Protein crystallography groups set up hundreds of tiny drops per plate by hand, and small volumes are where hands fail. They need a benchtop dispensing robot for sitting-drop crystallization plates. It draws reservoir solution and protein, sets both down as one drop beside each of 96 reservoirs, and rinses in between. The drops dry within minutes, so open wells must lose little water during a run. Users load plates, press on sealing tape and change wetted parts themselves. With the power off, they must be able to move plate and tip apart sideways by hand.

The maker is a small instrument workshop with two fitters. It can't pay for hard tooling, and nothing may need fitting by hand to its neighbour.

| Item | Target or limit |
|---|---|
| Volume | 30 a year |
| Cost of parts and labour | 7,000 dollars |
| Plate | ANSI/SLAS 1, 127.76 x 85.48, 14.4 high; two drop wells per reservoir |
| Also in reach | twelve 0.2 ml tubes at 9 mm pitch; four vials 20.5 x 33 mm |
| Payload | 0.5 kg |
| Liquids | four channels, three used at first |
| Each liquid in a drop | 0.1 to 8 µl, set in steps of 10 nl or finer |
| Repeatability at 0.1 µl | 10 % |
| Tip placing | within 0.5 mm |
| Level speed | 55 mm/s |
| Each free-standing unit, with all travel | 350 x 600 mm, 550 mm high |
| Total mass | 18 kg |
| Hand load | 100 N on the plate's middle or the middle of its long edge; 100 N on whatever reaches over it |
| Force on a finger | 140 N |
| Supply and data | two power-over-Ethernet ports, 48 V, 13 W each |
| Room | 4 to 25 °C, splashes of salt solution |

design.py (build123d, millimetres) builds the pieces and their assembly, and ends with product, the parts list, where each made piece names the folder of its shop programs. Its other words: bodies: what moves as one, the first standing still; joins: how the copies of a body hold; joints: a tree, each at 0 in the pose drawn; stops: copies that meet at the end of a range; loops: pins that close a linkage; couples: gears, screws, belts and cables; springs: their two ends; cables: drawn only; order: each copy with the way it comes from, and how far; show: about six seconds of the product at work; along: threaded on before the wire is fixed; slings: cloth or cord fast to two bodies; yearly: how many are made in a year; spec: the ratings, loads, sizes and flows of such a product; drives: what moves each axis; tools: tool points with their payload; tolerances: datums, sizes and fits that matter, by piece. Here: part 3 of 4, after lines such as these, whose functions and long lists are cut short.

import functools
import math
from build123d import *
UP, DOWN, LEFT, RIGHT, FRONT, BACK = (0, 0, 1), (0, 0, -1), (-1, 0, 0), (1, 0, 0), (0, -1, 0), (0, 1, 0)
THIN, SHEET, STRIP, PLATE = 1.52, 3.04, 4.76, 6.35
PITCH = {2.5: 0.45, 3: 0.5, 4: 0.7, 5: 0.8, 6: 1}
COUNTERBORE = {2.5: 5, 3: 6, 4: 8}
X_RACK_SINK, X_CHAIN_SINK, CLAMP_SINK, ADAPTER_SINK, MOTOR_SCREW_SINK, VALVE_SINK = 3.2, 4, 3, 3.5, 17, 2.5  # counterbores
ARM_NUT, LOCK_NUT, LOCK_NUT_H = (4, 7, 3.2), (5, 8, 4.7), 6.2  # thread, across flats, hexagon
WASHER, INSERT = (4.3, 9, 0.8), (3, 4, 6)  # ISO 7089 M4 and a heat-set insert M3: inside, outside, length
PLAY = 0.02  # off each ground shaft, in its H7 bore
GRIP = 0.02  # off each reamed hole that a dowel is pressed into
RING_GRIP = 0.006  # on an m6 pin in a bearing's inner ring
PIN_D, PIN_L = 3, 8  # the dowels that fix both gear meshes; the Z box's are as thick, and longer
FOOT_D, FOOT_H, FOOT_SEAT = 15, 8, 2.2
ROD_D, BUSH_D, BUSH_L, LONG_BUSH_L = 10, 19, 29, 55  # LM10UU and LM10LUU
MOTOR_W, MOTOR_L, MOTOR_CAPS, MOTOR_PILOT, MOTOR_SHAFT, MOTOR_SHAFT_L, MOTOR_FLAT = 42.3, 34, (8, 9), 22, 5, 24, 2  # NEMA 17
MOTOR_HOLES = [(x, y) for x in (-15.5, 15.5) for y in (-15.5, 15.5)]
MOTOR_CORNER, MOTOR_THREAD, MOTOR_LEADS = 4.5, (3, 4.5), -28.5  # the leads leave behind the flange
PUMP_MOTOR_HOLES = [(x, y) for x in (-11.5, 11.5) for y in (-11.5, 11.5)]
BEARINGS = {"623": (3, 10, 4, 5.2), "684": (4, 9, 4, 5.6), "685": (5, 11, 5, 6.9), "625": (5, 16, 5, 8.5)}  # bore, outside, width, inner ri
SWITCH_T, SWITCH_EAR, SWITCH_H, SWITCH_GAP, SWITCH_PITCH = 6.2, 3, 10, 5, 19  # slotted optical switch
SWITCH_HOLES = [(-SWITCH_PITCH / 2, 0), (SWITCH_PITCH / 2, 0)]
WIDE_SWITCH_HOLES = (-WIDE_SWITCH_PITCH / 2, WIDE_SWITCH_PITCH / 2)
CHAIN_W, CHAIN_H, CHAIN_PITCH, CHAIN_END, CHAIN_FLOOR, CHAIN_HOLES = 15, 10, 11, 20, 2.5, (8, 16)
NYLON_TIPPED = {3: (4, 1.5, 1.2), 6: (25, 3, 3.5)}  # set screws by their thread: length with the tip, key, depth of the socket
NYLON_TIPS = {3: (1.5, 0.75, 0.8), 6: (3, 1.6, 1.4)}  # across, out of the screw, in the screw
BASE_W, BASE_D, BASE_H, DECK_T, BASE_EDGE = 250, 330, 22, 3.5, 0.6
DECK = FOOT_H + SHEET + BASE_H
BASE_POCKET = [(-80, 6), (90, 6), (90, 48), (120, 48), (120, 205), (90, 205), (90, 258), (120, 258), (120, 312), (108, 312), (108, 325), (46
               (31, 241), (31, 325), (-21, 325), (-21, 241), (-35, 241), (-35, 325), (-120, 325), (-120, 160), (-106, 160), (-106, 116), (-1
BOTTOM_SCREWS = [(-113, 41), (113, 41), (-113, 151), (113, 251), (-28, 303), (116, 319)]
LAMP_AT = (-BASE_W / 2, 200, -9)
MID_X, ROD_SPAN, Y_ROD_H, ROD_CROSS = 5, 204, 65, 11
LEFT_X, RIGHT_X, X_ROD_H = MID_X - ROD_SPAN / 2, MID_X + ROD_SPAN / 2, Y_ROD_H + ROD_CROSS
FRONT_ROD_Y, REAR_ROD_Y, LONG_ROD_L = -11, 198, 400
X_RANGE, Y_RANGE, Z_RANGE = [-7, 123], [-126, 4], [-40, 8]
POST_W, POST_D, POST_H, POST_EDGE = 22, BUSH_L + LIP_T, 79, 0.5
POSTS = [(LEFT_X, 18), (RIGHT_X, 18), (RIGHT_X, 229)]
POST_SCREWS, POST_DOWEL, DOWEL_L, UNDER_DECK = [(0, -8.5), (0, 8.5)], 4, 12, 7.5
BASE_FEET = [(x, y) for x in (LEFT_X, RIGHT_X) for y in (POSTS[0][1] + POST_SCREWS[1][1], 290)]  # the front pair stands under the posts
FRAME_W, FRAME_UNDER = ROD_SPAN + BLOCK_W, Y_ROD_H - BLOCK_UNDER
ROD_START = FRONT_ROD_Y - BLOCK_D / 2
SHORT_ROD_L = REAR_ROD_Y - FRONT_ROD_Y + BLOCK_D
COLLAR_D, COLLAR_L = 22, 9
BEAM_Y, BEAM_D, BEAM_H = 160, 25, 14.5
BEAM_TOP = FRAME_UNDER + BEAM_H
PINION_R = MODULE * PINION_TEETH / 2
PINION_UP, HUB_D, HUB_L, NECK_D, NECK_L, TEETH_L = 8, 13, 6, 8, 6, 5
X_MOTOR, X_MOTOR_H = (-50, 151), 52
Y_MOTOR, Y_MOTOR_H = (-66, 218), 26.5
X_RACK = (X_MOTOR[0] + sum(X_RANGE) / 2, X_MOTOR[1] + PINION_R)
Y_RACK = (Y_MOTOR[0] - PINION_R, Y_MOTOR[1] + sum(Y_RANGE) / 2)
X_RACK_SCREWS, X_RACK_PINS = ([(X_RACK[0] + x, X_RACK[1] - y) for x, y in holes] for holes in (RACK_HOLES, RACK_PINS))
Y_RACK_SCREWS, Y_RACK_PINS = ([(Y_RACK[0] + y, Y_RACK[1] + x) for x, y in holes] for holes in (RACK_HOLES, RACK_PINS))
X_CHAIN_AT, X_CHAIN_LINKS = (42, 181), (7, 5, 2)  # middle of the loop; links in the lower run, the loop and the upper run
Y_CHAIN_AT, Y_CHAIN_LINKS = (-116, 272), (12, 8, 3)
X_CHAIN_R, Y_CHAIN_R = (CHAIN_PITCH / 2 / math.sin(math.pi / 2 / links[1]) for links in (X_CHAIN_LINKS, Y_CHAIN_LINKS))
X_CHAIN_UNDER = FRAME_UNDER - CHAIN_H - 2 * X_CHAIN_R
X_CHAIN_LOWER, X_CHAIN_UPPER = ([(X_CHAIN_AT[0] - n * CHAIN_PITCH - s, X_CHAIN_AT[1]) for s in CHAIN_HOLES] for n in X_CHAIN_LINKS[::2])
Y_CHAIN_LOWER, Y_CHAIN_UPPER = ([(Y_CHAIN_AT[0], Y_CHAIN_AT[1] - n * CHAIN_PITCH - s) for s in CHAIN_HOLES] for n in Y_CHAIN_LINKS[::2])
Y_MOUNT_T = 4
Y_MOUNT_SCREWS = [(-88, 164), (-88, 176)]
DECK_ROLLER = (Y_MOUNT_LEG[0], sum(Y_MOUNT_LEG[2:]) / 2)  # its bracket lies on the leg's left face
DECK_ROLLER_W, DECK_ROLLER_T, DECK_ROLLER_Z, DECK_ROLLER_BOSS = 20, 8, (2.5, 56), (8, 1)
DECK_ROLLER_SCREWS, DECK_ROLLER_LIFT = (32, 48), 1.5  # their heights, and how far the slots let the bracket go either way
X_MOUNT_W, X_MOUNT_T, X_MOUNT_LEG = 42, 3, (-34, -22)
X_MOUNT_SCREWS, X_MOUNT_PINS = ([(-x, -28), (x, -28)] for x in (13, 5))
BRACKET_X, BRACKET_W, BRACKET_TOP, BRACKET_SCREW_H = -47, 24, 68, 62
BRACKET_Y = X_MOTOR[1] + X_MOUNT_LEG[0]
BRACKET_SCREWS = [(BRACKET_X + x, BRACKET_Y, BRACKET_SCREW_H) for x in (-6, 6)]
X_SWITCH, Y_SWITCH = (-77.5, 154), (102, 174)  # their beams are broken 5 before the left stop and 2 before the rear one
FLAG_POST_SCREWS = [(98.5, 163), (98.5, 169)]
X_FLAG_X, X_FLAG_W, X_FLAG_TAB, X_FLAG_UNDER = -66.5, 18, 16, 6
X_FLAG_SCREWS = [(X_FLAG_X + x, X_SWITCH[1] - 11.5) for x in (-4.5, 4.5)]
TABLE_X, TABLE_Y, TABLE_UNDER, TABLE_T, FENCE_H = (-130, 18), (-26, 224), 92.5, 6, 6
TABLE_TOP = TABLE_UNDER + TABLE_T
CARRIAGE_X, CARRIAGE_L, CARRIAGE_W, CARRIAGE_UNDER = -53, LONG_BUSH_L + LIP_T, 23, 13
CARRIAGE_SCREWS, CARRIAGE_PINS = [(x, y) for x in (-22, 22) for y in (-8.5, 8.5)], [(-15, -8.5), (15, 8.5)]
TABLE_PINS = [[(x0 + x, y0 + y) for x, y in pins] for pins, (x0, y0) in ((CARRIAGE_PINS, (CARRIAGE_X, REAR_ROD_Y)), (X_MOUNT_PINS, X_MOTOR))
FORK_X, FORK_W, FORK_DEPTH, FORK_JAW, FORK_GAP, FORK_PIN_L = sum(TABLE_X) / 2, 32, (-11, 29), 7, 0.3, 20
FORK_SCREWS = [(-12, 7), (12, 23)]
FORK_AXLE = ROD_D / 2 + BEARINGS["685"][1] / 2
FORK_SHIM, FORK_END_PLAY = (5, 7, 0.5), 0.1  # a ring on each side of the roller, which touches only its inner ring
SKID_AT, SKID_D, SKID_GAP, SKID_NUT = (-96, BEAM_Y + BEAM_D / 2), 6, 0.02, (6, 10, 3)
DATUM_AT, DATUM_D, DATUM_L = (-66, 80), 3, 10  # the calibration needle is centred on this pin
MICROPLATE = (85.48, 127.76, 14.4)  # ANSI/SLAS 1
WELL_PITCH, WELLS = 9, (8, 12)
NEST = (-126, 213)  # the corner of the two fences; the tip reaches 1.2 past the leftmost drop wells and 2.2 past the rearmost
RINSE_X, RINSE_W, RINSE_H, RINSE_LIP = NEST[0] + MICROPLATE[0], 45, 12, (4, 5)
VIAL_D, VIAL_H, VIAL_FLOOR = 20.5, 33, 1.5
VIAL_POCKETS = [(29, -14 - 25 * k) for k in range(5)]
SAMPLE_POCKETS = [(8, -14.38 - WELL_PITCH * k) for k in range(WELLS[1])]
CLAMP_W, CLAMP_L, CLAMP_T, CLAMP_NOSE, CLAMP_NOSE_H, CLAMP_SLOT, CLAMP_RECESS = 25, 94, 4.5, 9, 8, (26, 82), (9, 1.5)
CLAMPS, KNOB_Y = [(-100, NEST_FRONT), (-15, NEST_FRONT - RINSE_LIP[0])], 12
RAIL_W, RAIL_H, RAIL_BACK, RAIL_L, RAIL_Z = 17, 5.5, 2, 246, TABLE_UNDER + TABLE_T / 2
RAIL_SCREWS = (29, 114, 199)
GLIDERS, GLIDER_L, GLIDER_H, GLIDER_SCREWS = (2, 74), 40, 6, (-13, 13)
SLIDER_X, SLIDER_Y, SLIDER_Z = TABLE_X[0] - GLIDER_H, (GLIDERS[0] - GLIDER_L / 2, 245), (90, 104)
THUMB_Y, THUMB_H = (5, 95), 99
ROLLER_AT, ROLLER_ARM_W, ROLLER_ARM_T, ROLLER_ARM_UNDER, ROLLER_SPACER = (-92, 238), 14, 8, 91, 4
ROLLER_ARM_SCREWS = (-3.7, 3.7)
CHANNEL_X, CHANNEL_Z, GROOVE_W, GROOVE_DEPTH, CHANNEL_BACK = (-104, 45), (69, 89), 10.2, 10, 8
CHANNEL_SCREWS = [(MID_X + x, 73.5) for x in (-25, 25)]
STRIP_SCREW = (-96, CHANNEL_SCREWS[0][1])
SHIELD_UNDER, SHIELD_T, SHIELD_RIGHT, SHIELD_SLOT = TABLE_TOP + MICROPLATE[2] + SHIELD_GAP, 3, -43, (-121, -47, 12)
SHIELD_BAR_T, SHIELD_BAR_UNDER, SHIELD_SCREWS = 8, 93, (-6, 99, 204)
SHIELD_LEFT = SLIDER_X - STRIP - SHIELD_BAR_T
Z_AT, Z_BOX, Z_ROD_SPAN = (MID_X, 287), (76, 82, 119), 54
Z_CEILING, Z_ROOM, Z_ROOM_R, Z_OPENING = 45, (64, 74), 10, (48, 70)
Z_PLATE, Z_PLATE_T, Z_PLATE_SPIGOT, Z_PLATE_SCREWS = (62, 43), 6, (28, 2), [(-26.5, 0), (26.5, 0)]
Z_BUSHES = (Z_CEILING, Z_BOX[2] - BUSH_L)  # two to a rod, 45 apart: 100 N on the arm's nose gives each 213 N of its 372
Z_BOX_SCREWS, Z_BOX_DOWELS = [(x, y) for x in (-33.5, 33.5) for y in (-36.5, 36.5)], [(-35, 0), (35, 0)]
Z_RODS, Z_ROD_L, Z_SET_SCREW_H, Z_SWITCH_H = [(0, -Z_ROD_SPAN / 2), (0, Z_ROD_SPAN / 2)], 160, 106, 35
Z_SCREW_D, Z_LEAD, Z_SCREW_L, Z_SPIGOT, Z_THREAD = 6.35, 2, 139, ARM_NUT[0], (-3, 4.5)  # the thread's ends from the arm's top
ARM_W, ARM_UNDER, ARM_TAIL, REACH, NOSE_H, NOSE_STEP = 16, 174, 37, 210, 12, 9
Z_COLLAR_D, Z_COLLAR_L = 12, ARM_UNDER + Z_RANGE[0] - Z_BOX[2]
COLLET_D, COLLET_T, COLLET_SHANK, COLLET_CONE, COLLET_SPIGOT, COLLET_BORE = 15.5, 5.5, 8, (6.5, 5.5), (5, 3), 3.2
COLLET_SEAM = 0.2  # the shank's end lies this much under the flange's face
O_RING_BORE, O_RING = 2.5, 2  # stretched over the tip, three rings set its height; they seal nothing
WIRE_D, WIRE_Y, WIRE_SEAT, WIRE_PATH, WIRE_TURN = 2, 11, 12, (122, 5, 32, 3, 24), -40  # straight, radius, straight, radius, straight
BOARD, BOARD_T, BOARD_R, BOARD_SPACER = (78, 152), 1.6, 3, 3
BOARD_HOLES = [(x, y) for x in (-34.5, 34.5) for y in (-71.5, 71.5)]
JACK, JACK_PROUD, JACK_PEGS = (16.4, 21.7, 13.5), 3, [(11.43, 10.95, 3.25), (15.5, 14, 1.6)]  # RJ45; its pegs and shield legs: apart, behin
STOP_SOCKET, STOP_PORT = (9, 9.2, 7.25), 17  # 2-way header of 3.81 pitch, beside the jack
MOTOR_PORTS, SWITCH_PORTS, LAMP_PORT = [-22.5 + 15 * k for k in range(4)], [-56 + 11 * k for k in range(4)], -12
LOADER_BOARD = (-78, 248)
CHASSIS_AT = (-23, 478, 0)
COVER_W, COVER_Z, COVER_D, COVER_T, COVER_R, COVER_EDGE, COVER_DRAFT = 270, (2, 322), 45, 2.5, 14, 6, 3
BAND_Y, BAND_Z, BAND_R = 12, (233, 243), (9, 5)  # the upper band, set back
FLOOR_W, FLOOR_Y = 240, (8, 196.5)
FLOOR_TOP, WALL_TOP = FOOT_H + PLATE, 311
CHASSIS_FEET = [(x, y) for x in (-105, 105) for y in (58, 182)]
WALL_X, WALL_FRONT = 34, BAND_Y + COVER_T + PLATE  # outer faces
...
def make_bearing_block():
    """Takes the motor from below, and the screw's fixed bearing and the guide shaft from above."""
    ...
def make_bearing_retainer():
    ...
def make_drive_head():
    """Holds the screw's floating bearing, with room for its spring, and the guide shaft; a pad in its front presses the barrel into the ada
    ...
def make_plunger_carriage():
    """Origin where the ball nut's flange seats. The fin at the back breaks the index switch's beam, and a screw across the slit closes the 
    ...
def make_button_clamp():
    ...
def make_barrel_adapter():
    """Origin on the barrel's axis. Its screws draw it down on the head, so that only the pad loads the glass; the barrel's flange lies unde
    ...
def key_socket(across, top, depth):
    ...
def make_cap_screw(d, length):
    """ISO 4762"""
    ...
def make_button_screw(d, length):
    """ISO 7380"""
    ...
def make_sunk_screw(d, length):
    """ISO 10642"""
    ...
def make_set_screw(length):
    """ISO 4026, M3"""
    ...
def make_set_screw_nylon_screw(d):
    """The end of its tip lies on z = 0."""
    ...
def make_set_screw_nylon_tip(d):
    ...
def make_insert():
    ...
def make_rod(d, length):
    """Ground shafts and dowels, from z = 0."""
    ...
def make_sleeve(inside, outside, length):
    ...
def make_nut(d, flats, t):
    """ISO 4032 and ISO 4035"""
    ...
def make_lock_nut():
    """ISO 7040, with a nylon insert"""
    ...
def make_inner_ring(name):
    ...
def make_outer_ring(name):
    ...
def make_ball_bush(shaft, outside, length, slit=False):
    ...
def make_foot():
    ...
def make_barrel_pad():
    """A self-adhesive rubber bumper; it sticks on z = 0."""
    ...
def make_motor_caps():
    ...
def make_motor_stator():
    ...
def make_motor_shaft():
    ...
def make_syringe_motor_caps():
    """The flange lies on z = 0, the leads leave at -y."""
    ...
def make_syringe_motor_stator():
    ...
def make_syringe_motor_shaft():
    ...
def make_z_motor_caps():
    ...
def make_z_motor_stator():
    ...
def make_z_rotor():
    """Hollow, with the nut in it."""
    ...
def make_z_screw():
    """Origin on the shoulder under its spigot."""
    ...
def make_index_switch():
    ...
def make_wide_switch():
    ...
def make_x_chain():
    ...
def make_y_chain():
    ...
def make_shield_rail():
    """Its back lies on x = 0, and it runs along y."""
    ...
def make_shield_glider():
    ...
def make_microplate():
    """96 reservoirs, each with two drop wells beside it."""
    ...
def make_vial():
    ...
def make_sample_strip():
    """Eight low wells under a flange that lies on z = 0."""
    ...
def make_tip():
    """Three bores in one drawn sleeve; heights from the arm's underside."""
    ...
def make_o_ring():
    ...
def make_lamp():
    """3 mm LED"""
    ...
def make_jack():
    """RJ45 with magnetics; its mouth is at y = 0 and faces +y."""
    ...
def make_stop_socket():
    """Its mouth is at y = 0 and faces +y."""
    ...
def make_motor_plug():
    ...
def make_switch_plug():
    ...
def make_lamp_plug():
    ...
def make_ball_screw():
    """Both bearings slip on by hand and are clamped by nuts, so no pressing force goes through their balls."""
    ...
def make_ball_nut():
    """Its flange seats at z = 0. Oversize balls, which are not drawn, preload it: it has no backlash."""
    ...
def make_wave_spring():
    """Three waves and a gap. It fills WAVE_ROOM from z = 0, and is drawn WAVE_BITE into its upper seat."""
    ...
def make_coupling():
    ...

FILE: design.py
def make_syringe_barrel():
    """Its flange lies under z = 0."""
    r, (flange, thick) = BARREL_D / 2, BARREL_FLANGE
    with BuildPart() as part:
        turned([(BARREL_BORE / 2, -thick), (flange / 2, -thick), (flange / 2, 0), (r, 0), (r, BORE_END), (BARREL_BORE / 2, BORE_END)])
        ticks(r, SCALE_ZERO - BARREL_SCALE[0], BARREL_SCALE, 0)
    return part.part


def make_syringe_needle():
    """With its hub, on the barrel's end."""
    (hub, high), (skirt, low), glass = NEEDLE_HUB, NEEDLE_SKIRT, BARREL_D / 2 + PLAY
    with BuildPart() as part:
        turned([(0.2, 0), (glass, 0), (glass, -low), (skirt / 2, -low), (skirt / 2, 1), (hub / 2, 1), (hub / 2, high - 1), (hub / 2 - 1, high),
                (NEEDLE_D / 2, high), (NEEDLE_D / 2, high + NEEDLE_L), (0.2, high + NEEDLE_L)])
        block(-skirt, skirt, -NEEDLE_SLOT / 2, NEEDLE_SLOT / 2, -low, 0, Mode.SUBTRACT)
    return part.part


def make_syringe_plunger():
    with BuildPart() as part:
        disc(BUTTON_D, 0, BUTTON_T)
        disc(BARREL_BORE - 0.04, BUTTON_T, BUTTON_T + PLUNGER_L)
    return part.part


def make_union():
    """Grips the needle below, and takes a tube fitting above."""
    with BuildPart() as part:
        disc(UNION_D, 0, UNION_L)
        chamfer(part.edges().filter_by(GeomType.CIRCLE), 1)
        for z in (5, 9, 13, 17):
            disc(UNION_D + 1, z - 0.3, z + 0.3, Mode.SUBTRACT)
            disc(UNION_D - 0.8, z - 0.3, z + 0.3)
        disc(NEEDLE_D - 0.05, 0, UNION_L, Mode.SUBTRACT)
        disc(PORT_D, UNION_L - PORT_DEPTH, UNION_L, Mode.SUBTRACT)
    return part.part


def make_fitting():
    """Its ferrule bears at z = 0."""
    across, tall = FITTING_HEAD
    with BuildPart() as part:
        disc(PORT_D, 0, FITTING_L)
        with BuildSketch(Plane.XY.offset(FITTING_L)):
            Circle(across / 2)
            with PolarLocations(across / 2, 12):
                Rectangle(0.8, 0.8, rotation=45, mode=Mode.SUBTRACT)
        extrude(amount=tall)
        disc(TUBE_D + 0.1, 0, FITTING_L + tall, Mode.SUBTRACT)
    return part.part


def make_blanking_plug():
    """It bears at z = 0, and ends flush with the valve."""
    with BuildPart() as part:
        disc(PORT_D, 0, PORT_DEPTH)
        key_socket(3, PORT_DEPTH, 3)
    return part.part


VALVE_PORTS = (LEFT, FRONT, BACK)  # syringe, tip and refill, as the valve lies on its back


def valve_port(way, r):
    return at((way[0] * r, way[1] * r, VALVE_PORT), way)


def make_valve_body():
    with BuildPart() as part:
        disc(VALVE_D, 0, VALVE_L)
        chamfer(part.edges().group_by(Axis.Z)[-1], 0.5)
        disc(VALVE_PLUG, 6, VALVE_L, Mode.SUBTRACT)
        with Locations(*[valve_port(way, VALVE_FLAT) for way in VALVE_PORTS]):
            disc(VALVE_D, 0, VALVE_D, Mode.SUBTRACT)  # a flat round each port
            disc(PORT_D, -PORT_DEPTH, 0, Mode.SUBTRACT)
            disc(VALVE_BORE, -VALVE_FLAT, 0, Mode.SUBTRACT)
        disc(VALVE_D, 0, VALVE_FOOT)
        drill(part, level(VALVE_SCREWS, VALVE_L), UP, VALVE_SLEEVE[1] - 2 * GRIP, VALVE_L, counterbore=(COUNTERBORE[2.5], VALVE_SINK))
    return part.part


def make_valve_knob():
    """The T on its face shows how the passages in its plug lie."""
    across, tall = VALVE_KNOB
    top = VALVE_L + tall
    with BuildPart() as part:
        turned([(0, 6), (VALVE_PLUG / 2 - PLAY, 6), (VALVE_PLUG / 2 - PLAY, VALVE_L + 0.3), (across / 2, VALVE_L + 0.3), (across / 2 - 0.5, top - 1), (across / 2 - 1.5, top), (0, top)])
        block(-7, 7, 0.5, 2.3, top - 0.6, top, Mode.SUBTRACT)
        block(-0.9, 0.9, -7, 0.5, top - 0.6, top, Mode.SUBTRACT)
        with Locations(*[valve_port(way, 0) for way in (LEFT, RIGHT, FRONT)]):
            disc(VALVE_BORE, -0.5, VALVE_PLUG, Mode.SUBTRACT)
    return part.part


def make_luer_adapter():
    """It bears at z = 0, on the floor of the valve's port."""
    top = PORT_DEPTH + LUER_H
    with BuildPart() as part:
        turned([(VALVE_BORE / 2, 0), (PORT_D / 2, 0), (PORT_D / 2, PORT_DEPTH + 1), (4.2, PORT_DEPTH + 1), (4.2, PORT_DEPTH + 6), (3.3, PORT_DEPTH + 7), (3.3, top - 1.5), (4, top - 1.5), (4, top),
                (LUER_D / 2 - GRIP, top), (LUER_D / 2 - GRIP, top - LUER_DEPTH), (VALVE_BORE / 2, top - LUER_DEPTH)])
    return part.part


def make_glass_barrel():
    """Origin at the end of its Luer cone."""
    floor, r = LUER_DEPTH + GLASS_NECK, GLASS_D / 2
    top = floor + GLASS_L
    with BuildPart() as part:
        turned([(0.8, 0), (LUER_D / 2, 0), (LUER_D / 2, LUER_DEPTH), (3, floor - 2), (r - 1, floor - 1), (r, floor + 1), (r, top - 3), (GLASS_FLANGE / 2 - 0.7, top - 3), (GLASS_FLANGE / 2, top - 1.5),
                (GLASS_FLANGE / 2 - 0.7, top), (GLASS_BORE / 2, top), (GLASS_BORE / 2, floor + 3), (0.8, floor + 3)])
        ticks(r, floor + 3, GLASS_SCALE, 0)
    return part.part

def make_glass_piston():
    r = GLASS_BORE / 2 - PLAY
    with BuildPart() as part:
        turned([(0, 0), (r, 0), (r, PISTON_L - 16), (r - 1.5, PISTON_L - 12), (r - 1.5, PISTON_L - 6), (8.5, PISTON_L - 4), (9, PISTON_L - 2), (8.3, PISTON_L), (0, PISTON_L)])
    return part.part


# ---------------------------------------------------------------- places

def spots(frames, points, way=UP):
    """A place at each point of each frame, its z axis along way."""
    return [frame * at(point, way) for frame in frames for point in points]


def grubs(frames, points, way, d, length):
    """Places of set screws that bear on a shaft of diameter d, whose axis passes through each point."""
    return [place * Pos(0, 0, d / 2 + length) for place in spots(frames, points, way)]


LOADER, CHASSIS = Pos(0, 0, DECK), Pos(*CHASSIS_AT)
LYING = CHASSIS * Rot(90, 0, 0)
L, C = [LOADER], [CHASSIS]
ROD, BUSH = ROD_D - PLAY, BUSH_D - PLAY / 2
CORNERS = [[(x, y, Y_ROD_H) for y in (FRONT_ROD_Y, REAR_ROD_Y)] for x in (LEFT_X, RIGHT_X)]
COLLAR_Y = POSTS[2][1] + POST_D / 2 - Y_RANGE[0]
TIP_AT = (MID_X, Z_AT[1] - REACH)

X_TURN, Y_TURN = 90 + math.degrees((X_MOTOR[0] - X_RACK[0]) / PINION_R), math.degrees((Y_MOTOR[1] - Y_RACK[1]) / PINION_R)
X_FLANGE, Y_FLANGE = LOADER * Pos(*X_MOTOR, X_MOTOR_H), LOADER * Pos(*Y_MOTOR, Y_MOTOR_H)
Z_MOUNT = LOADER * Pos(*Z_AT, Z_CEILING - Z_PLATE_T)
Z_FLANGE = Z_MOUNT * Rot(0, 0, -90)
PINIONS = [X_FLANGE * Rot(0, 0, X_TURN), Y_FLANGE * Rot(0, 0, Y_TURN) * Rot(0, 180, 0)]
SIDES = (-1, -1, 1, 1)
DRIVES = [CHASSIS * Pos(side * DRIVE_X, DRIVE_Y[row], DRIVE_Z) * Rot(0, 0, 90 - 90 * side) for side, row in zip(SIDES, (0, 1, 0, 1))]
MOTORS, PUMP_MOTORS = [X_FLANGE, Y_FLANGE * Rot(0, 180, 0)], [drive * Rot(0, 0, -90) for drive in DRIVES]
SWITCHES = [LOADER * Pos(*X_SWITCH, BEAM_TOP) * Rot(0, 0, 90), LOADER * Pos(*Y_SWITCH), *[drive * Pos(SPINE_FACE, *DRIVE_SWITCH) * Location(Plane.YZ) for drive in DRIVES]]
BOARDS = [Pos(*LOADER_BOARD, FOOT_H + SHEET + BOARD_SPACER), CHASSIS * Location(Plane((WALL_X - PLATE - BOARD_SPACER, *CHASSIS_BOARD), x_dir=UP, z_dir=LEFT))]
MOTOR_PLUGS = [board * Pos(x, -BOARD[1] / 2, BOARD_T) for board in BOARDS for x in MOTOR_PORTS]
SWITCH_PLUGS = [board * Pos(BOARD[0] / 2, y, BOARD_T) * Rot(0, 0, 90) for board in BOARDS for y in SWITCH_PORTS]
LAMP_PLUGS = [board * Pos(BOARD[0] / 2, LAMP_PORT, BOARD_T) * Rot(0, 0, 90) for board in BOARDS]
LAMPS = [LOADER * at((min(x for x, y in BASE_POCKET) + 1, *LAMP_AT[1:]), LEFT), CHASSIS * at((CHASSIS_LAMP_X, WALL_FRONT + 1, VALVE_Z), FRONT)]
FEET = [Pos(x, y, FOOT_H) for x, y in BASE_FEET] + [CHASSIS * Pos(x, y, FOOT_H) for x, y in CHASSIS_FEET]
VALVES = [LYING * Pos(x, VALVE_Z, -BAND_Y - COVER_T) for x in VALVE_X]
COVER_BLOCKS = [CHASSIS * at((x, COVER_BLOCK_Y, z), way) for z, way in ((FLOOR_TOP, DOWN), (COVER_BLOCK_Z, BACK)) for x in COVER_BLOCK_X]
PORT_FLOOR = VALVE_FLAT - PORT_DEPTH
GLASSES = [valve * valve_port(BACK, VALVE_FLAT + LUER_H - LUER_DEPTH) for valve in VALVES]
FITTINGS = [[drive * Pos(SYRINGE_X, 0, UNION_Z + UNION_L - PORT_DEPTH), *[valve * valve_port(way, PORT_FLOOR) for way in ways]]
            for drive, valve, ways in zip(DRIVES, VALVES, [(LEFT, FRONT)] * 3 + [(LEFT,)])]  # the tip has three bores
WIRE = LOADER * Pos(Z_AT[0], Z_AT[1] + WIRE_Y, ARM_UNDER + ARM_W - WIRE_SEAT) * Rot(0, 0, WIRE_TURN)
BUTTON_Z = SLIDE_Z + LEDGE_H + BUTTON_CLAMP_H - BUTTON_SEAT
FIXED_BEARING_Z, ROLLER_Z = HOUSING_H - BEARINGS["625"][2], ROLLER_ARM_UNDER - ROLLER_SPACER - BEARINGS["623"][2]
SPRING_Z = HEAD_Z + BEARINGS["684"][2]
FORK_ROLLER = (FORK_X, FRONT_ROD_Y - BEARINGS["685"][2] / 2, X_ROD_H + FORK_AXLE)
DECK_BRACKET = LOADER * Pos(*DECK_ROLLER) * Location(Plane.YZ)
DECK_AXLE = DECK_BRACKET * Pos(0, BEARINGS["625"][1] / 2, DECK_ROLLER_BOSS[1])
DECK_WASHERS = spots([DECK_BRACKET], [(0, z, -DECK_ROLLER_T) for z in DECK_ROLLER_SCREWS], DOWN)
SKID = LOADER * Pos(*SKID_AT, BEAM_TOP + SKID_GAP)
BUSH_GRUBS = [grubs(L, level(POSTS, Y_ROD_H), UP, BUSH, 0), grubs(L, [(CARRIAGE_X, REAR_ROD_Y, X_ROD_H)], UP, BUSH, 0),
              [place for rod, way in zip(Z_RODS, (FRONT, BACK)) for place in grubs(L, level([rod], Z_SET_SCREW_H, Z_AT), way, BUSH, 0)]]
STRIP_FACE = ROLLER_AT[1] - GROOVE_W / 2 - SHEET

if __name__ == "__main__":
    post, left_block, right_block, rack, pinion, board = make_post(), make_left_block(), make_right_block(), make_rack(), make_pinion(), make_driver_board()
    plate_clamp, clamp_knob, shield_knob, nut_bar = make_plate_clamp(), make_clamp_knob(), make_shield_knob(), make_nut_bar()
    spine, bearing_block, retainer, drive_head = make_spine(), make_bearing_block(), make_bearing_retainer(), make_drive_head()
    plunger_carriage, button_clamp, barrel_adapter = make_plunger_carriage(), make_button_clamp(), make_barrel_adapter()
    caps, motor_stator, motor_shaft, switch, foot, lamp = make_motor_caps(), make_motor_stator(), make_motor_shaft(), make_index_switch(), make_foot(), make_lamp()
    jack, motor_plug, switch_plug, lamp_plug, vial, o_ring = make_jack(), make_motor_plug(), make_switch_plug(), make_lamp_plug(), make_vial(), make_o_ring()
    ball_screw, ball_nut, coupling, wave_spring, union, fitting = make_ball_screw(), make_ball_nut(), make_coupling(), make_wave_spring(), make_union(), make_fitting()
    barrel, needle, plunger, pad = make_syringe_barrel(), make_syringe_needle(), make_syringe_plunger(), make_barrel_pad()
    glider, bush_spacer, stop_socket, soft_set_screw, soft_tip = make_shield_glider(), make_bush_spacer(), make_stop_socket(), make_set_screw_nylon_screw(3), make_set_screw_nylon_tip(3)
    pump_caps, pump_stator, pump_shaft, cover_block, insert = make_syringe_motor_caps(), make_syringe_motor_stator(), make_syringe_motor_shaft(), make_cover_block(), make_insert()
    valve_body, valve_knob, luer_adapter, glass_barrel, glass_piston = make_valve_body(), make_valve_knob(), make_luer_adapter(), make_glass_barrel(), make_glass_piston()
    assembly = Compound(children=[
        LOADER * make_base(),  # Base-1
        Pos(0, 0, FOOT_H) * make_bottom_plate(),  # Bottom plate-1
        *[place * make_button_screw(3, 8) for place in spots([Pos()], level(BOTTOM_SCREWS, FOOT_H), DOWN)],  # Bottom screw
        *[place * foot for place in FEET],  # Foot
        *[place * make_cap_screw(3, 6) for place in spots(FEET, [(0, 0, -FOOT_SEAT)], DOWN)],  # Foot screw
        *[LOADER * Pos(*point) * post for point in POSTS],  # Post
        *[place * make_rod(POST_DOWEL, DOWEL_L) for place in spots(L, level(POSTS, -DOWEL_L / 2))],  # Post dowel
        *[place * make_cap_screw(4, 16) for point in POSTS for place in spots(L, level(POST_SCREWS, -UNDER_DECK, point), DOWN)],  # Post screw
        *[place * make_ball_bush(ROD_D, BUSH_D, BUSH_L) for place in spots(L, level(POSTS, Y_ROD_H, (0, -POST_D / 2)), BACK)],  # Post bush
        *[place * soft_set_screw for place in BUSH_GRUBS[0]],  # Post set screw
        *[place * soft_tip for places in BUSH_GRUBS for place in places],  # Set screw tip
        LOADER * Pos(*X_RACK, BEAM_TOP) * Rot(0, 0, 180) * rack,  # Rack-1
        LOADER * Pos(*Y_RACK) * Rot(0, 0, -90) * rack,  # Rack-2
        *[place * make_rod(PIN_D, PIN_L) for place in spots(L, level(X_RACK_PINS, BEAM_TOP - PIN_L / 2) + level(Y_RACK_PINS, -DECK_T))],  # Rack dowel
        *[place * make_cap_screw(3, 16) for place in spots(L, level(X_RACK_SCREWS, FRAME_UNDER + X_RACK_SINK), DOWN)],  # X rack screw
        *[place * make_button_screw(3, 8) for place in spots(L, level(Y_RACK_SCREWS, -DECK_T), DOWN)],  # Y rack screw

        LOADER * at((RIGHT_X, ROD_START, Y_ROD_H), BACK) * make_rod(ROD, LONG_ROD_L),  # Long rod-1
        LOADER * at((LEFT_X, ROD_START, Y_ROD_H), BACK) * make_rod(ROD, SHORT_ROD_L),  # Short rod-1
        *[LOADER * at((MID_X - FRAME_W / 2, y, X_ROD_H), RIGHT) * make_rod(ROD, FRAME_W) for y in (FRONT_ROD_Y, REAR_ROD_Y)],  # Cross rod
        *[LOADER * Pos(*point) * left_block for point in CORNERS[0]],  # Left block
        *[LOADER * Pos(*point) * right_block for point in CORNERS[1]],  # Right block
        *[place * make_set_screw(4) for place in grubs(L, [(x, y, X_ROD_H) for x, y, z in CORNERS[0] + CORNERS[1]], FRONT, ROD, 4)],  # Cross rod set screw
        *[place * make_set_screw(4) for place in grubs(L, [*CORNERS[0], (LEFT_X, BEAM_Y + BEAM_D / 2, Y_ROD_H)], LEFT, ROD, 4)],  # Left set screw
        *[place * make_set_screw(4) for place in grubs(L, [*CORNERS[1], (RIGHT_X, BEAM_Y + BEAM_D / 2, Y_ROD_H), (RIGHT_X, COLLAR_Y + COLLAR_L / 2, Y_ROD_H)], RIGHT, ROD, 4)],  # Right set screw
        LOADER * Pos(RIGHT_X, COLLAR_Y, Y_ROD_H) * Rot(-90, 0, 0) * make_stop_collar(),  # Stop collar-1
        LOADER * Pos(MID_X, BEAM_Y, FRAME_UNDER) * make_beam(),  # Beam-1
        LOADER * Pos(Y_SWITCH[0], BEAM_Y) * make_flag_post(),  # Flag post-1
        *[place * make_cap_screw(3, 20) for place in spots(L, level(FLAG_POST_SCREWS, BEAM_TOP))],  # Flag post screw
        Y_FLANGE * make_y_motor_mount(),  # Y motor mount-1
        *[place * make_cap_screw(4, 45) for place in spots(L, level(Y_MOUNT_SCREWS, Y_MOTOR_H - Y_MOUNT_T), DOWN)],  # Y mount screw
        *[place * make_cap_screw(3, 8) for place in spots([Y_FLANGE], level(MOTOR_HOLES, -Y_MOUNT_T), DOWN)],  # Y motor screw
        DECK_BRACKET * make_deck_roller_bracket(),  # Deck roller bracket-1
        *[place * make_sleeve(*WASHER) for place in DECK_WASHERS],  # Deck roller washer
        *[place * Pos(0, 0, WASHER[2]) * make_cap_screw(4, 16) for place in DECK_WASHERS],  # Deck roller screw
        DECK_AXLE * Pos(0, 0, BEARINGS["625"][2]) * make_cap_screw(5, 14),  # Deck roller axle screw-1
        DECK_AXLE * make_inner_ring("625"),  # Deck roller inner ring-1
        DECK_AXLE * make_outer_ring("625"),  # Deck roller outer ring-1
        *[place * caps for place in MOTORS],  # Motor caps
        *[place * motor_stator for place in MOTORS],  # Motor stator
        *[place * motor_shaft for place in PINIONS],  # Motor shaft
        *[place * Pos(0, 0, PINION_UP) * pinion for place in PINIONS],  # Pinion
        *[place * make_set_screw(4) for place in grubs(PINIONS, [(0, 0, PINION_UP + HUB_L / 2)], BACK, 2 * MOTOR_FLAT, 4)],  # Pinion set screw
        *[place * switch for place in SWITCHES],  # Index switch
        *[place * make_cap_screw(3, 6) for place in spots(SWITCHES, level(SWITCH_HOLES, SWITCH_EAR))],  # Switch screw
        LOADER * Pos(*X_CHAIN_AT, X_CHAIN_UNDER) * make_x_chain(),  # X chain-1
        *[place * make_cap_screw(3, 16) for place in spots(L, level(X_CHAIN_UPPER, BEAM_TOP - X_CHAIN_SINK))],  # X chain upper screw
        *[place * make_button_screw(3, 8) for place in spots(L, level(X_CHAIN_LOWER, X_CHAIN_UNDER - THIN), DOWN)],  # X chain lower screw
        LOADER * Pos(*Y_CHAIN_AT) * Rot(0, 0, 90) * make_y_chain(),  # Y chain-1
        *[place * make_sunk_screw(3, 8) for place in spots(L, level(Y_CHAIN_UPPER, 2 * Y_CHAIN_R + CHAIN_FLOOR))],  # Y chain upper screw
        *[place * make_cap_screw(3, 14) for place in spots(L, level(Y_CHAIN_LOWER, -UNDER_DECK), DOWN)],  # Y chain lower screw
        LOADER * Pos(*X_CHAIN_UPPER[0], FRAME_UNDER - CHAIN_FLOOR - SHEET) * nut_bar,  # Nut bar-1
        LOADER * Pos(*X_CHAIN_LOWER[0], X_CHAIN_UNDER + CHAIN_FLOOR) * nut_bar,  # Nut bar-2
        LOADER * Pos(*Y_CHAIN_LOWER[0], CHAIN_FLOOR) * Rot(0, 0, 90) * nut_bar,  # Nut bar-3

        LOADER * Pos(0, 0, TABLE_UNDER) * make_table(),  # Table-1
        LOADER * Pos(*DATUM_AT, TABLE_UNDER) * make_rod(DATUM_D, DATUM_L),  # Datum pin-1
        LOADER * Pos(CARRIAGE_X, REAR_ROD_Y, X_ROD_H) * make_carriage(),  # Carriage-1
        LOADER * at((CARRIAGE_X - CARRIAGE_L / 2, REAR_ROD_Y, X_ROD_H), RIGHT) * make_ball_bush(ROD_D, BUSH_D, LONG_BUSH_L),  # Long bush-1
        *[place * soft_set_screw for place in BUSH_GRUBS[1]],  # Carriage set screw
        *[place * make_rod(PIN_D, PIN_L) for pins in TABLE_PINS for place in spots(L, level(pins, TABLE_UNDER - PIN_L / 2))],  # Table dowel
        LOADER * Pos(FORK_X, FRONT_ROD_Y, X_ROD_H) * make_fork(),  # Fork-1
        LOADER * at((FORK_X, FRONT_ROD_Y + FORK_DEPTH[0], FORK_ROLLER[2]), BACK) * make_rod(BEARINGS["685"][0] + RING_GRIP, FORK_PIN_L),  # Fork pin-1
        LOADER * at(FORK_ROLLER, BACK) * make_inner_ring("685"),  # Fork roller inner ring-1
        LOADER * at(FORK_ROLLER, BACK) * make_outer_ring("685"),  # Fork roller outer ring-1
        *[LOADER * at(FORK_ROLLER, BACK) * Pos(0, 0, z) * make_sleeve(*FORK_SHIM) for z in (-FORK_SHIM[2], BEARINGS["685"][2])],  # Fork roller shim
        SKID * make_set_screw_nylon_screw(SKID_D),  # Skid screw-1
        SKID * make_set_screw_nylon_tip(SKID_D),  # Skid tip-1
        LOADER * at((*SKID_AT, TABLE_UNDER), DOWN) * make_nut(*SKID_NUT),  # Skid nut-1
        *[place * make_sunk_screw(3, 12) for place in spots(L, level(CARRIAGE_SCREWS, TABLE_TOP, (CARRIAGE_X, REAR_ROD_Y)) + level(FORK_SCREWS, TABLE_TOP, (FORK_X, FRONT_ROD_Y)))],  # Table screw
        X_FLANGE * make_x_motor_mount(),  # X motor mount-1
        *[place * make_sunk_screw(4, 12) for place in spots(L, level(X_MOUNT_SCREWS, TABLE_TOP, X_MOTOR))],  # X mount screw
        *[place * make_button_screw(3, 6) for place in spots([X_FLANGE], level(MOTOR_HOLES, X_MOUNT_T))],  # X motor screw
        LOADER * Pos(BRACKET_X, BRACKET_Y - THIN, X_CHAIN_UNDER - THIN) * make_chain_bracket(),  # Chain bracket-1
        *[place * make_button_screw(3, 8) for place in spots([LOADER * Pos(0, -THIN)], BRACKET_SCREWS, FRONT)],  # Bracket screw
        LOADER * Pos(X_FLAG_X, X_SWITCH[1] + THIN / 2, TABLE_UNDER) * Rot(180, 0, 0) * make_x_flag(),  # X flag-1
        *[place * make_button_screw(3, 6) for place in spots(L, level(X_FLAG_SCREWS, TABLE_UNDER - THIN), DOWN)],  # Flag screw
        *[LOADER * Pos(*point, TABLE_TOP) * plate_clamp for point in CLAMPS],  # Plate clamp
        *[LOADER * Pos(x, KNOB_Y, TABLE_TOP + CLAMP_T) * clamp_knob for x, y in CLAMPS],  # Clamp knob
        LOADER * Pos(NEST[0] + MICROPLATE[0] / 2, NEST[1] - MICROPLATE[1] / 2, TABLE_TOP) * make_microplate(),  # Microplate-1
        LOADER * Pos(RINSE_X, NEST[1], TABLE_TOP) * make_rinse_block(),  # Rinse block-1
        *[place * vial for place in spots(L, level(VIAL_POCKETS[1:], TABLE_TOP + VIAL_FLOOR, (RINSE_X, NEST[1])))],  # Vial
        LOADER * Pos(RINSE_X + SAMPLE_POCKETS[0][0], NEST[1] + SAMPLE_POCKETS[3][1] - WELL_PITCH / 2, TABLE_TOP + RINSE_H) * make_sample_strip(),  # Sample strip-1

        LOADER * Pos(TABLE_X[0], 0, RAIL_Z) * make_shield_rail(),  # Shield rail-1
        *[place * make_sunk_screw(3, 8) for place in spots(L, [(TABLE_X[0] - RAIL_BACK, y, RAIL_Z) for y in RAIL_SCREWS], LEFT)],  # Rail screw
        *[LOADER * Pos(TABLE_X[0], y, RAIL_Z) * glider for y in GLIDERS],  # Shield glider
        LOADER * Pos(SLIDER_X, 0, RAIL_Z) * make_slider(),  # Slider-1
        *[place * make_sunk_screw(3, 8) for place in spots(L, [(SLIDER_X - STRIP, middle + y, RAIL_Z) for middle in GLIDERS for y in GLIDER_SCREWS], LEFT)],  # Glider screw
        LOADER * Pos(*ROLLER_AT, ROLLER_ARM_UNDER) * make_roller_arm(),  # Roller arm-1
        *[place * make_cap_screw(3, 12) for place in spots(L, [(SLIDER_X - STRIP, ROLLER_AT[1] + y, ROLLER_ARM_UNDER + ROLLER_ARM_T / 2) for y in ROLLER_ARM_SCREWS], LEFT)],  # Roller arm screw
        LOADER * Pos(*ROLLER_AT, ROLLER_ARM_UNDER - ROLLER_SPACER) * make_sleeve(3.2, 5, ROLLER_SPACER),  # Roller spacer-1
        LOADER * Pos(*ROLLER_AT, ROLLER_Z) * make_inner_ring("623"),  # Shield roller inner ring-1
        LOADER * Pos(*ROLLER_AT, ROLLER_Z) * make_outer_ring("623"),  # Shield roller outer ring-1
        LOADER * at((*ROLLER_AT, ROLLER_Z), DOWN) * make_cap_screw(3, 16),  # Roller screw-1
        LOADER * Pos(0, ROLLER_AT[1], CHANNEL_Z[0]) * make_channel(),  # Channel-1
        LOADER * Pos(0, STRIP_FACE + SHEET) * Rot(90, 0, 0) * make_channel_strip(),  # Channel strip-1
        LOADER * at((STRIP_SCREW[0], STRIP_FACE, STRIP_SCREW[1]), FRONT) * make_button_screw(3, 8),  # Strip screw-1
        *[place * make_button_screw(3, 25) for place in spots(L, [(x, STRIP_FACE, z) for x, z in CHANNEL_SCREWS], FRONT)],  # Channel screw
        LOADER * Pos(SHIELD_LEFT, 0, SHIELD_UNDER) * make_shield_bar(),  # Shield bar-1
        LOADER * Pos(SHIELD_LEFT, 0, SHIELD_UNDER) * make_shield(),  # Shield-1
        *[place * make_button_screw(3, 8) for place in spots(L, [(SHIELD_LEFT + SHIELD_BAR_T / 2, y, SHIELD_UNDER + SHIELD_T) for y in SHIELD_SCREWS])],  # Shield screw
        *[place * shield_knob for place in spots(L, [(SHIELD_LEFT, y, THUMB_H) for y in THUMB_Y], LEFT)],  # Shield knob

        LOADER * Pos(*Z_AT) * make_z_box(),  # Z box-1
        *[place * make_rod(PIN_D, DOWEL_L) for place in spots(L, level(Z_BOX_DOWELS, -DOWEL_L / 2, Z_AT))],  # Z box dowel
        *[place * make_cap_screw(4, 16) for place in spots(L, level(Z_BOX_SCREWS, -UNDER_DECK, Z_AT), DOWN)],  # Z box screw
        *[place * make_ball_bush(ROD_D, BUSH_D, BUSH_L) for z in Z_BUSHES for place in spots(L, level(Z_RODS, z, Z_AT))],  # Z bush
        *[place * bush_spacer for place in spots(L, level(Z_RODS, Z_CEILING + BUSH_L, Z_AT))],  # Bush spacer
        *[place * soft_set_screw for place in BUSH_GRUBS[2]],  # Z bush set screw
        Z_MOUNT * make_z_motor_plate(),  # Z motor plate-1
        *[place * make_cap_screw(5, 14) for place in spots([Z_MOUNT], level(Z_PLATE_SCREWS, 0), DOWN)],  # Z plate screw
        Z_FLANGE * make_z_motor_caps(),  # Z motor caps-1
        Z_FLANGE * make_z_motor_stator(),  # Z motor stator-1

        Z_FLANGE * make_z_rotor(),  # Z rotor-1
        LOADER * Pos(*Z_AT, ARM_UNDER - Z_COLLAR_L) * make_z_screw(),  # Z screw-1
        *[place * make_sunk_screw(3, 10) for place in spots([Z_FLANGE], level(MOTOR_HOLES, Z_PLATE_T))],  # Z motor screw
        LOADER * Pos(Z_AT[0], Z_AT[1] + Z_ROOM[1] / 2, Z_SWITCH_H) * Rot(90, 0, 0) * make_wide_switch(),  # Z index switch-1
        *[place * make_cap_screw(3, 6) for place in spots([LOADER * Pos(*Z_AT)], [(x, Z_ROOM[1] / 2 - SWITCH_EAR, Z_SWITCH_H) for x in WIDE_SWITCH_HOLES], FRONT)],  # Z switch screw
        *[place * make_rod(ROD, Z_ROD_L) for place in spots(L, level(Z_RODS, ARM_UNDER + ARM_W - Z_ROD_L, Z_AT))],  # Z rod
        LOADER * Pos(*Z_AT, ARM_UNDER - Z_COLLAR_L) * make_screw_collar(),  # Screw collar-1
        LOADER * Pos(*Z_AT, ARM_UNDER) * make_arm(),  # Arm-1
        LOADER * Pos(*Z_AT, ARM_UNDER + ARM_W) * make_nut(*ARM_NUT),  # Arm nut-1
        *[place * make_set_screw(3) for place in grubs(L, level(Z_RODS, ARM_UNDER + ARM_W / 2, Z_AT), LEFT, ROD, 3)],  # Z rod set screw
        *[place * make_set_screw(6) for y, d in ((0, Z_SPIGOT), (WIRE_Y, WIRE_D)) for place in grubs(L, [(Z_AT[0], Z_AT[1] + y, ARM_UNDER + ARM_W / 2)], LEFT, d, 6)],  # Arm set screw
        *[place * make_set_screw(3) for place in grubs(L, [(*TIP_AT, ARM_UNDER + NOSE_H / 2)], FRONT, COLLET_SHANK - PLAY, 3)],  # Collet set screw
        LOADER * Pos(*TIP_AT, ARM_UNDER + NOSE_H) * make_collet(),  # Collet-1
        LOADER * Pos(*TIP_AT, ARM_UNDER - COLLET_CONE[1]) * make_nose_cap(),  # Nose cap-1
        LOADER * Pos(*TIP_AT, ARM_UNDER) * make_tip(),  # Tip-1
        *[LOADER * Pos(*TIP_AT, ARM_UNDER + NOSE_H + COLLET_T - COLLET_SEAM + O_RING * (k + 0.5)) * o_ring for k in range(3)],  # O-ring
        WIRE * make_guide_loop(),  # Guide loop-1

        *[place * board for place in BOARDS],  # Driver board
        *[place * make_sleeve(3.2, 6, BOARD_SPACER) for place in spots(BOARDS[1:], level(BOARD_HOLES, -BOARD_SPACER))],  # Board spacer
        *[place * make_button_screw(3, 8) for place in spots(BOARDS[:1], level(BOARD_HOLES, 0), DOWN) + spots(BOARDS[1:], level(BOARD_HOLES, BOARD_T))],  # Board screw
        *[place * Pos(0, BOARD[1] / 2 + JACK_PROUD, BOARD_T) * jack for place in BOARDS],  # Ethernet jack
        *[place * Pos(STOP_PORT, BOARD[1] / 2 + JACK_PROUD, BOARD_T) * stop_socket for place in BOARDS],  # Stop socket
        *[place * motor_plug for place in MOTOR_PLUGS],  # Motor plug
        *[place * switch_plug for place in SWITCH_PLUGS],  # Switch plug
        *[place * lamp_plug for place in LAMP_PLUGS],  # Lamp plug
        *[place * lamp for place in LAMPS],  # Status lamp

        CHASSIS * Pos(0, 0, FOOT_H) * make_floor(),  # Floor-1
        CHASSIS * Pos(-WALL_MID, 0) * Location(Plane.YZ) * make_left_wall(),  # Left wall-1
        CHASSIS * Pos(WALL_MID, 0) * Location(Plane.YZ) * make_right_wall(),  # Right wall-1
        *[place * make_button_screw(3, 12) for place in spots(C, [(x, y, FOOT_H) for x in (-WALL_MID, WALL_MID) for y in FLOOR_SCREWS], DOWN)],  # Floor screw
        CHASSIS * Pos(0, 0, WALL_TOP) * make_top_plate(),  # Top plate-1
        *[place * make_sunk_screw(3, 12) for place in spots(C, [(x, y, WALL_TOP + PLATE) for x in (-WALL_MID, WALL_MID) for y in TOP_SCREWS])],  # Top screw
        LYING * Pos(0, 0, -BAND_Y - COVER_T) * make_valve_bar(),  # Valve bar-1
        *[place * make_sunk_screw(3, 12) for place in spots(C, [(x, BAND_Y + COVER_T, z) for x in (-WALL_MID, WALL_MID) for z in BAR_SCREWS], FRONT)],  # Bar screw
        LYING * Pos(0, 0, -FLOOR_Y[1]) * make_back_plate(),  # Back plate-1
        *[place * make_button_screw(3, 8) for place in spots(C, [(x, FLOOR_Y[1] + THIN, z) for x in (-WALL_MID, WALL_MID) for z in BACK_SCREWS], BACK)],  # Back screw
        LYING * make_cover(),  # Cover-1
        *[place * cover_block for place in COVER_BLOCKS],  # Cover block
        *[place * insert for place in COVER_BLOCKS],  # Cover insert
        *[place * Pos(0, 0, PLATE) * make_sunk_screw(3, 12) for place in COVER_BLOCKS],  # Cover screw
        CHASSIS * Pos(CLIP_X[1], BAND_Y, VALVE_Z) * make_parking_clip(),  # Parking clip-1
        *[place * make_cap_screw(2.5, 14) for place in spots(C, [(x, WALL_FRONT, VALVE_Z) for x in CLIP_SCREWS], BACK)],  # Clip screw
        *[place * valve_body for place in VALVES],  # Valve body
        *[place * valve_knob for place in VALVES],  # Valve knob
        *[place * make_sleeve(*VALVE_SLEEVE) for place in spots(VALVES, level(VALVE_SCREWS, 0))],  # Valve sleeve
        *[place * make_cap_screw(2.5, 30) for place in spots(VALVES, level(VALVE_SCREWS, VALVE_L - VALVE_SINK))],  # Valve screw
        *[place * valve_port(BACK, PORT_FLOOR) * luer_adapter for place in VALVES],  # Luer adapter
        *[place * glass_barrel for place in GLASSES],  # Glass barrel
        *[place * Pos(0, 0, LUER_DEPTH + GLASS_NECK + 3 + fill) * glass_piston for place, fill in zip(GLASSES, GLASS_FILL)],  # Glass piston
        *[place * fitting for place in FITTINGS[0]],  # Green fitting
        *[place * fitting for place in FITTINGS[1]],  # Red fitting
        *[place * fitting for place in FITTINGS[2]],  # Blue fitting
        *[place * fitting for place in FITTINGS[3]],  # Yellow fitting
        VALVES[3] * valve_port(FRONT, PORT_FLOOR) * make_blanking_plug(),  # Blanking plug-1

        *[place * spine for place in DRIVES],  # Spine
        *[place * make_cap_screw(4, 10) for place in spots(DRIVES, [(SPINE_FACE - WALL_SCREW_SINK, y, z) for y, z in WALL_SCREWS], RIGHT)],  # Wall screw
        *[place * make_sunk_screw(4, 16) for place in spots(DRIVES, [(SPINE_BACK, y, z) for y, z in SPINE_SCREWS], LEFT)],  # Spine screw
        *[place * bearing_block for place in DRIVES],  # Bearing block
        *[place * pump_caps for place in PUMP_MOTORS],  # Syringe motor caps
        *[place * pump_stator for place in PUMP_MOTORS],  # Syringe motor stator
        *[place * pump_shaft for place in PUMP_MOTORS],  # Syringe motor shaft
        *[place * make_cap_screw(2.5, 30) for place in spots(DRIVES, level(PUMP_MOTOR_HOLES, HOUSING_H - MOTOR_SCREW_SINK))],  # Drive motor screw
        *[place * Pos(0, 0, COUPLING_Z) * coupling for place in DRIVES],  # Coupling
        *[place * make_set_screw(6) for drive in DRIVES for z, flat in COUPLING_GRIPS for place in grubs([drive], [(0, 0, COUPLING_Z + z)], RIGHT, 2 * flat, 6)],  # Coupling set screw
        *[place * ball_screw for place in DRIVES],  # Ball screw
        *[place * Pos(0, 0, SLIDE_Z) * ball_nut for place in DRIVES],  # Ball nut
        *[place * make_cap_screw(2.5, 25) for place in spots(DRIVES, level(NUT_SCREWS, SLIDE_Z + SLIDE_H - NUT_SCREW_SINK))],  # Nut screw
        *[place * make_inner_ring("625") for place in spots(DRIVES, [(0, 0, FIXED_BEARING_Z)])],  # Fixed bearing inner ring
        *[place * make_outer_ring("625") for place in spots(DRIVES, [(0, 0, FIXED_BEARING_Z)])],  # Fixed bearing outer ring
        *[place * make_lock_nut() for place in spots(DRIVES, [(0, 0, FIXED_BEARING_Z)], DOWN)],  # Lock nut
        *[place * Pos(0, 0, HOUSING_H) * retainer for place in DRIVES],  # Bearing retainer
        *[place * make_button_screw(3, 8) for place in spots(DRIVES, level(RETAINER_SCREWS, HOUSING_H + SHEET))],  # Retainer screw
        *[place * make_rod(GUIDE_D - PLAY, GUIDE_L) for place in spots(DRIVES, [(0, GUIDE_Y, HOUSING_H - GUIDE_SEAT)])],  # Guide shaft
        *[place * make_sleeve(GUIDE_D + 0.2, 14, STOP_L) for place in spots(DRIVES, [(0, GUIDE_Y, HOUSING_H)])],  # Stop sleeve
        *[place * Pos(0, 0, SLIDE_Z) * plunger_carriage for place in DRIVES],  # Plunger carriage
        *[place * make_ball_bush(GUIDE_D, GUIDE_BUSH_D, GUIDE_BUSH_L, slit=True) for place in spots(DRIVES, [(0, GUIDE_Y, SLIDE_Z)])],  # Guide bush
        *[place * make_cap_screw(3, 14) for place in spots(DRIVES, [(CLAMP_SCREW_X, SLIDE_Y[1] - CLAMP_SINK, SLIDE_Z + GUIDE_BUSH_L / 2)], BACK)],  # Guide clamp screw
        *[place * Pos(0, 0, HEAD_Z) * drive_head for place in DRIVES],  # Drive head
        *[place * make_inner_ring("684") for place in spots(DRIVES, [(0, 0, HEAD_Z)])],  # Floating bearing inner ring
        *[place * make_outer_ring("684") for place in spots(DRIVES, [(0, 0, HEAD_Z)])],  # Floating bearing outer ring
        *[place * Pos(0, 0, SPRING_Z) * make_nut(*SCREW_TIP_NUT) for place in DRIVES],  # Floating bearing nut
        *[place * Pos(0, 0, SPRING_Z) * wave_spring for place in DRIVES],  # Wave spring
        *[place * make_set_screw(6) for place in grubs(DRIVES, [(0, GUIDE_Y, HEAD_Z + HEAD_H / 2)], BACK, GUIDE_D - PLAY, 6)],  # Head set screw
        *[place * Pos(SYRINGE_X, 0, SLIDE_Z + LEDGE_H) * button_clamp for place in DRIVES],  # Button clamp
        *[place * make_cap_screw(2.5, 20) for place in spots(DRIVES, level(BUTTON_SCREWS, SLIDE_Z, (SYRINGE_X, 0)), DOWN)],  # Button clamp screw
        *[place * make_set_screw(4) for place in grubs(DRIVES, [(SYRINGE_X, 0, BUTTON_Z + 1.5)], RIGHT, BUTTON_D, 4)],  # Button set screw
        *[place * Pos(SYRINGE_X, 0, BUTTON_Z) * plunger for place in DRIVES],  # Syringe plunger
        *[place * Pos(SYRINGE_X, 0, HEAD_Z) * barrel for place in DRIVES],  # Syringe barrel
        *[place * Pos(SYRINGE_X, 0, HEAD_Z + BORE_END) * needle for place in DRIVES],  # Syringe needle
        *[place * Pos(SYRINGE_X, 0, HEAD_Z) * barrel_adapter for place in DRIVES],  # Barrel adapter
        *[place * pad for place in spots(DRIVES, [(HEAD_FRONT - PAD_SEAT, 0, HEAD_Z + HEAD_H / 2)], LEFT)],  # Barrel pad
        *[place * make_cap_screw(3, 16) for place in spots(DRIVES, [(HEAD_FRONT + ADAPTER_T - ADAPTER_SINK, y, HEAD_Z + HEAD_H / 2) for y in ADAPTER_SCREWS], RIGHT)],  # Adapter screw
        *[place * Pos(SYRINGE_X, 0, UNION_Z) * union for place in DRIVES],  # Needle union
    ])


# ---------------------------------------------------------------- product

def copies(name, last, first=1):
    return [f"{name}-{k}" for k in range(first, last + 1)]


def share(name, k, n):
    """The n copies that belong to the k-th of several like units."""
    return copies(name, k * n, (k - 1) * n + 1)


def each(k, *names):
    return [f"{name}-{k}" for name in names]


def xyz(place, *point):
    """A point of a place, in the product's frame."""
    return [round(v, 3) for v in (place * Pos(*point)).position]


def aim(place, way):
    """A direction of a place, in the product's frame."""
    return [round(b - a, 3) for a, b in zip(place.position, (place * Pos(*way)).position)]


def made(material, finish, *names):
    return {name: {"folder": name.lower().replace(" ", "_"), "material": material, "finish": finish} for name in names}


def standard(size, *names, **more):
    return {name: {"bought": size, **more} for name in names}


def bought(what, material, finish, grams, **more):
    return {"bought": what, "material": material, "finish": finish, "grams": grams, **more}


def thread(d, start, end, male=False, pitch=None):
    return {"male": male, "d": d, "pitch": pitch or PITCH[d], "from": list(start), "to": list(end)}


def shaft(d, length):
    return bought(f"linear shaft {d} h6 x {length}, hardened and ground", "hardened shaft steel", "chrome", round(d * d * length * 0.00617))


def port(place, male=False):
    """A 1/4-28 thread from a port's floor outward."""
    return thread(PORT_D, xyz(place, 0, 0, 0), xyz(place, 0, 0, PORT_DEPTH), male, PORT_PITCH)


def tipped(d):
    return f"set screw with nylon tip M{d} x {NYLON_TIPPED[d][0]}, socket {NYLON_TIPPED[d][1]}"


def tipped_screw(d, grams):
    return bought(tipped(d), "steel, 45H", "blackened steel", grams, threads=[thread(d, (0, 0, NYLON_TIPS[d][1]), (0, 0, NYLON_TIPPED[d][0]), True)])


def flange_threads(holes, d, depth):
    return [thread(d, (x, y, 0), (x, y, -depth)) for x, y in holes]


def chain(links):
    return bought(f"snap-open cable drag chain {CHAIN_H} x {CHAIN_W}, {sum(links)} links, end brackets with strain relief", "PA6", "black plastic", sum(links))


ALUMINIUM, BLACK = "aluminium 6061-T6", "#141416 anodised"
STEPPER = "NEMA stepper motor 17, 42 x 34, D shaft 5, 0.26 N m at 0.8 A, 5.8 ohm"
PUMP_STEPPER = "NEMA stepper motor 11, 28 x 32, D shaft 5, 0.06 N m at 0.67 A, 5.6 ohm"
Z_STEPPER = "non-captive lead screw stepper motor, NEMA 17, 42 x 34, 0.26 N m at 0.8 A, 5.8 ohm, lead screw 6.35 x 2 with M4 end"
BALL_SCREW = "miniature ball screw 6.35 x 1.27 with preloaded flanged nut tapped M2.5, ends machined"
SYRINGE, GLASS, VALVE, RAIL = "gas-tight syringe 100 microlitre", "ground glass syringe 5 ml, Luer", "three-port plug valve, T flow, 1/4-28", "low-profile linear slide 17 x 246, two gliders with brass inserts"
BALL_BUSH = "linear ball bush 10 x 19 x 29, standard length, stainless, 372 N"
MOTOR_THREADS = flange_threads(MOTOR_HOLES, *MOTOR_THREAD)
COLOURS = {"Green": "#12703f", "Red": "#a8141f", "Blue": "#1743a8", "Yellow": "#d2b012"}

pieces = {
    **made(ALUMINIUM, BLACK, "Base", "Bottom plate", "Post", "Left block", "Right block", "Stop collar", "Beam", "Flag post", "Y motor mount", "X motor mount", "Carriage", "Fork", "Table",
           "Plate clamp", "Slider", "Roller arm", "Channel", "Shield bar", "Z box", "Arm", "Screw collar", "Floor", "Left wall", "Right wall", "Top plate", "Valve bar", "Spine", "Bearing block", "Drive head",
           "Plunger carriage", "Button clamp", "Barrel adapter", "Nut bar", "Deck roller bracket", "Channel strip", "Z motor plate", "Bush spacer"),
    **made("aluminium 5052-H32", BLACK, "Chain bracket", "X flag", "Back plate"),
    **made("steel C45", "blackened steel", "Rack"),
    **made("stainless steel 303", "stainless steel", "Clamp knob", "Shield knob", "Collet"),
    **made("stainless steel 304", "stainless steel", "Bearing retainer"),
    **made("stainless spring steel 301", "stainless steel", "Guide loop"),
    **made("brass C360", "brass", "Pinion"),
    **made("acetal (POM)", "white plastic", "Rinse block", "Parking clip"),
    **made("acetal (POM)", "black plastic", "Nose cap"),
    **made("acrylic", "clear", "Shield"),
    **made("ABS", "#5f6769 plastic", "Cover", "Cover block"),
    **made("FR4", "green plastic", "Driver board"),
    **standard("ISO4762 M2.5x14", "Clip screw"),
    **standard("ISO4762 M2.5x20", "Button clamp screw"),
    **standard("ISO4762 M2.5x25", "Nut screw"),
    **standard("ISO4762 M2.5x30", "Drive motor screw"),
    **standard("ISO4762 M2.5x30", "Valve screw", finish="brass"),
    **standard("ISO4762 M3x6", "Foot screw", "Switch screw", "Z switch screw"),
    **standard("ISO4762 M3x8", "Y motor screw"),
    **standard("ISO4762 M3x12", "Roller arm screw"),
    **standard("ISO4762 M3x14", "Y chain lower screw", "Guide clamp screw"),
    **standard("ISO4762 M3x16", "X rack screw", "X chain upper screw", "Roller screw", "Adapter screw"),
    **standard("ISO4762 M3x20", "Flag post screw"),
    **standard("ISO4762 M4x10", "Wall screw"),
    **standard("ISO4762 M4x16", "Post screw", "Z box screw", "Deck roller screw"),
    **standard("ISO4762 M4x45", "Y mount screw"),
    **standard("ISO4762 M5x14", "Z plate screw", "Deck roller axle screw"),
    **standard("ISO7380 M3x6", "X motor screw", "Flag screw"),
    **standard("ISO7380 M3x8", "Bottom screw", "Y rack screw", "Bracket screw", "Shield screw", "X chain lower screw", "Board screw", "Back screw", "Strip screw", "Retainer screw"),
    **standard("ISO7380 M3x12", "Floor screw"),
    **standard("ISO7380 M3x25", "Channel screw"),
    **standard("ISO10642 M3x8", "Y chain upper screw", "Rail screw", "Glider screw"),
    **standard("ISO10642 M3x10", "Z motor screw"),
    **standard("ISO10642 M3x12", "Table screw", "Top screw", "Bar screw", "Cover screw"),
    **standard("ISO10642 M4x12", "X mount screw"),
    **standard("ISO10642 M4x16", "Spine screw"),
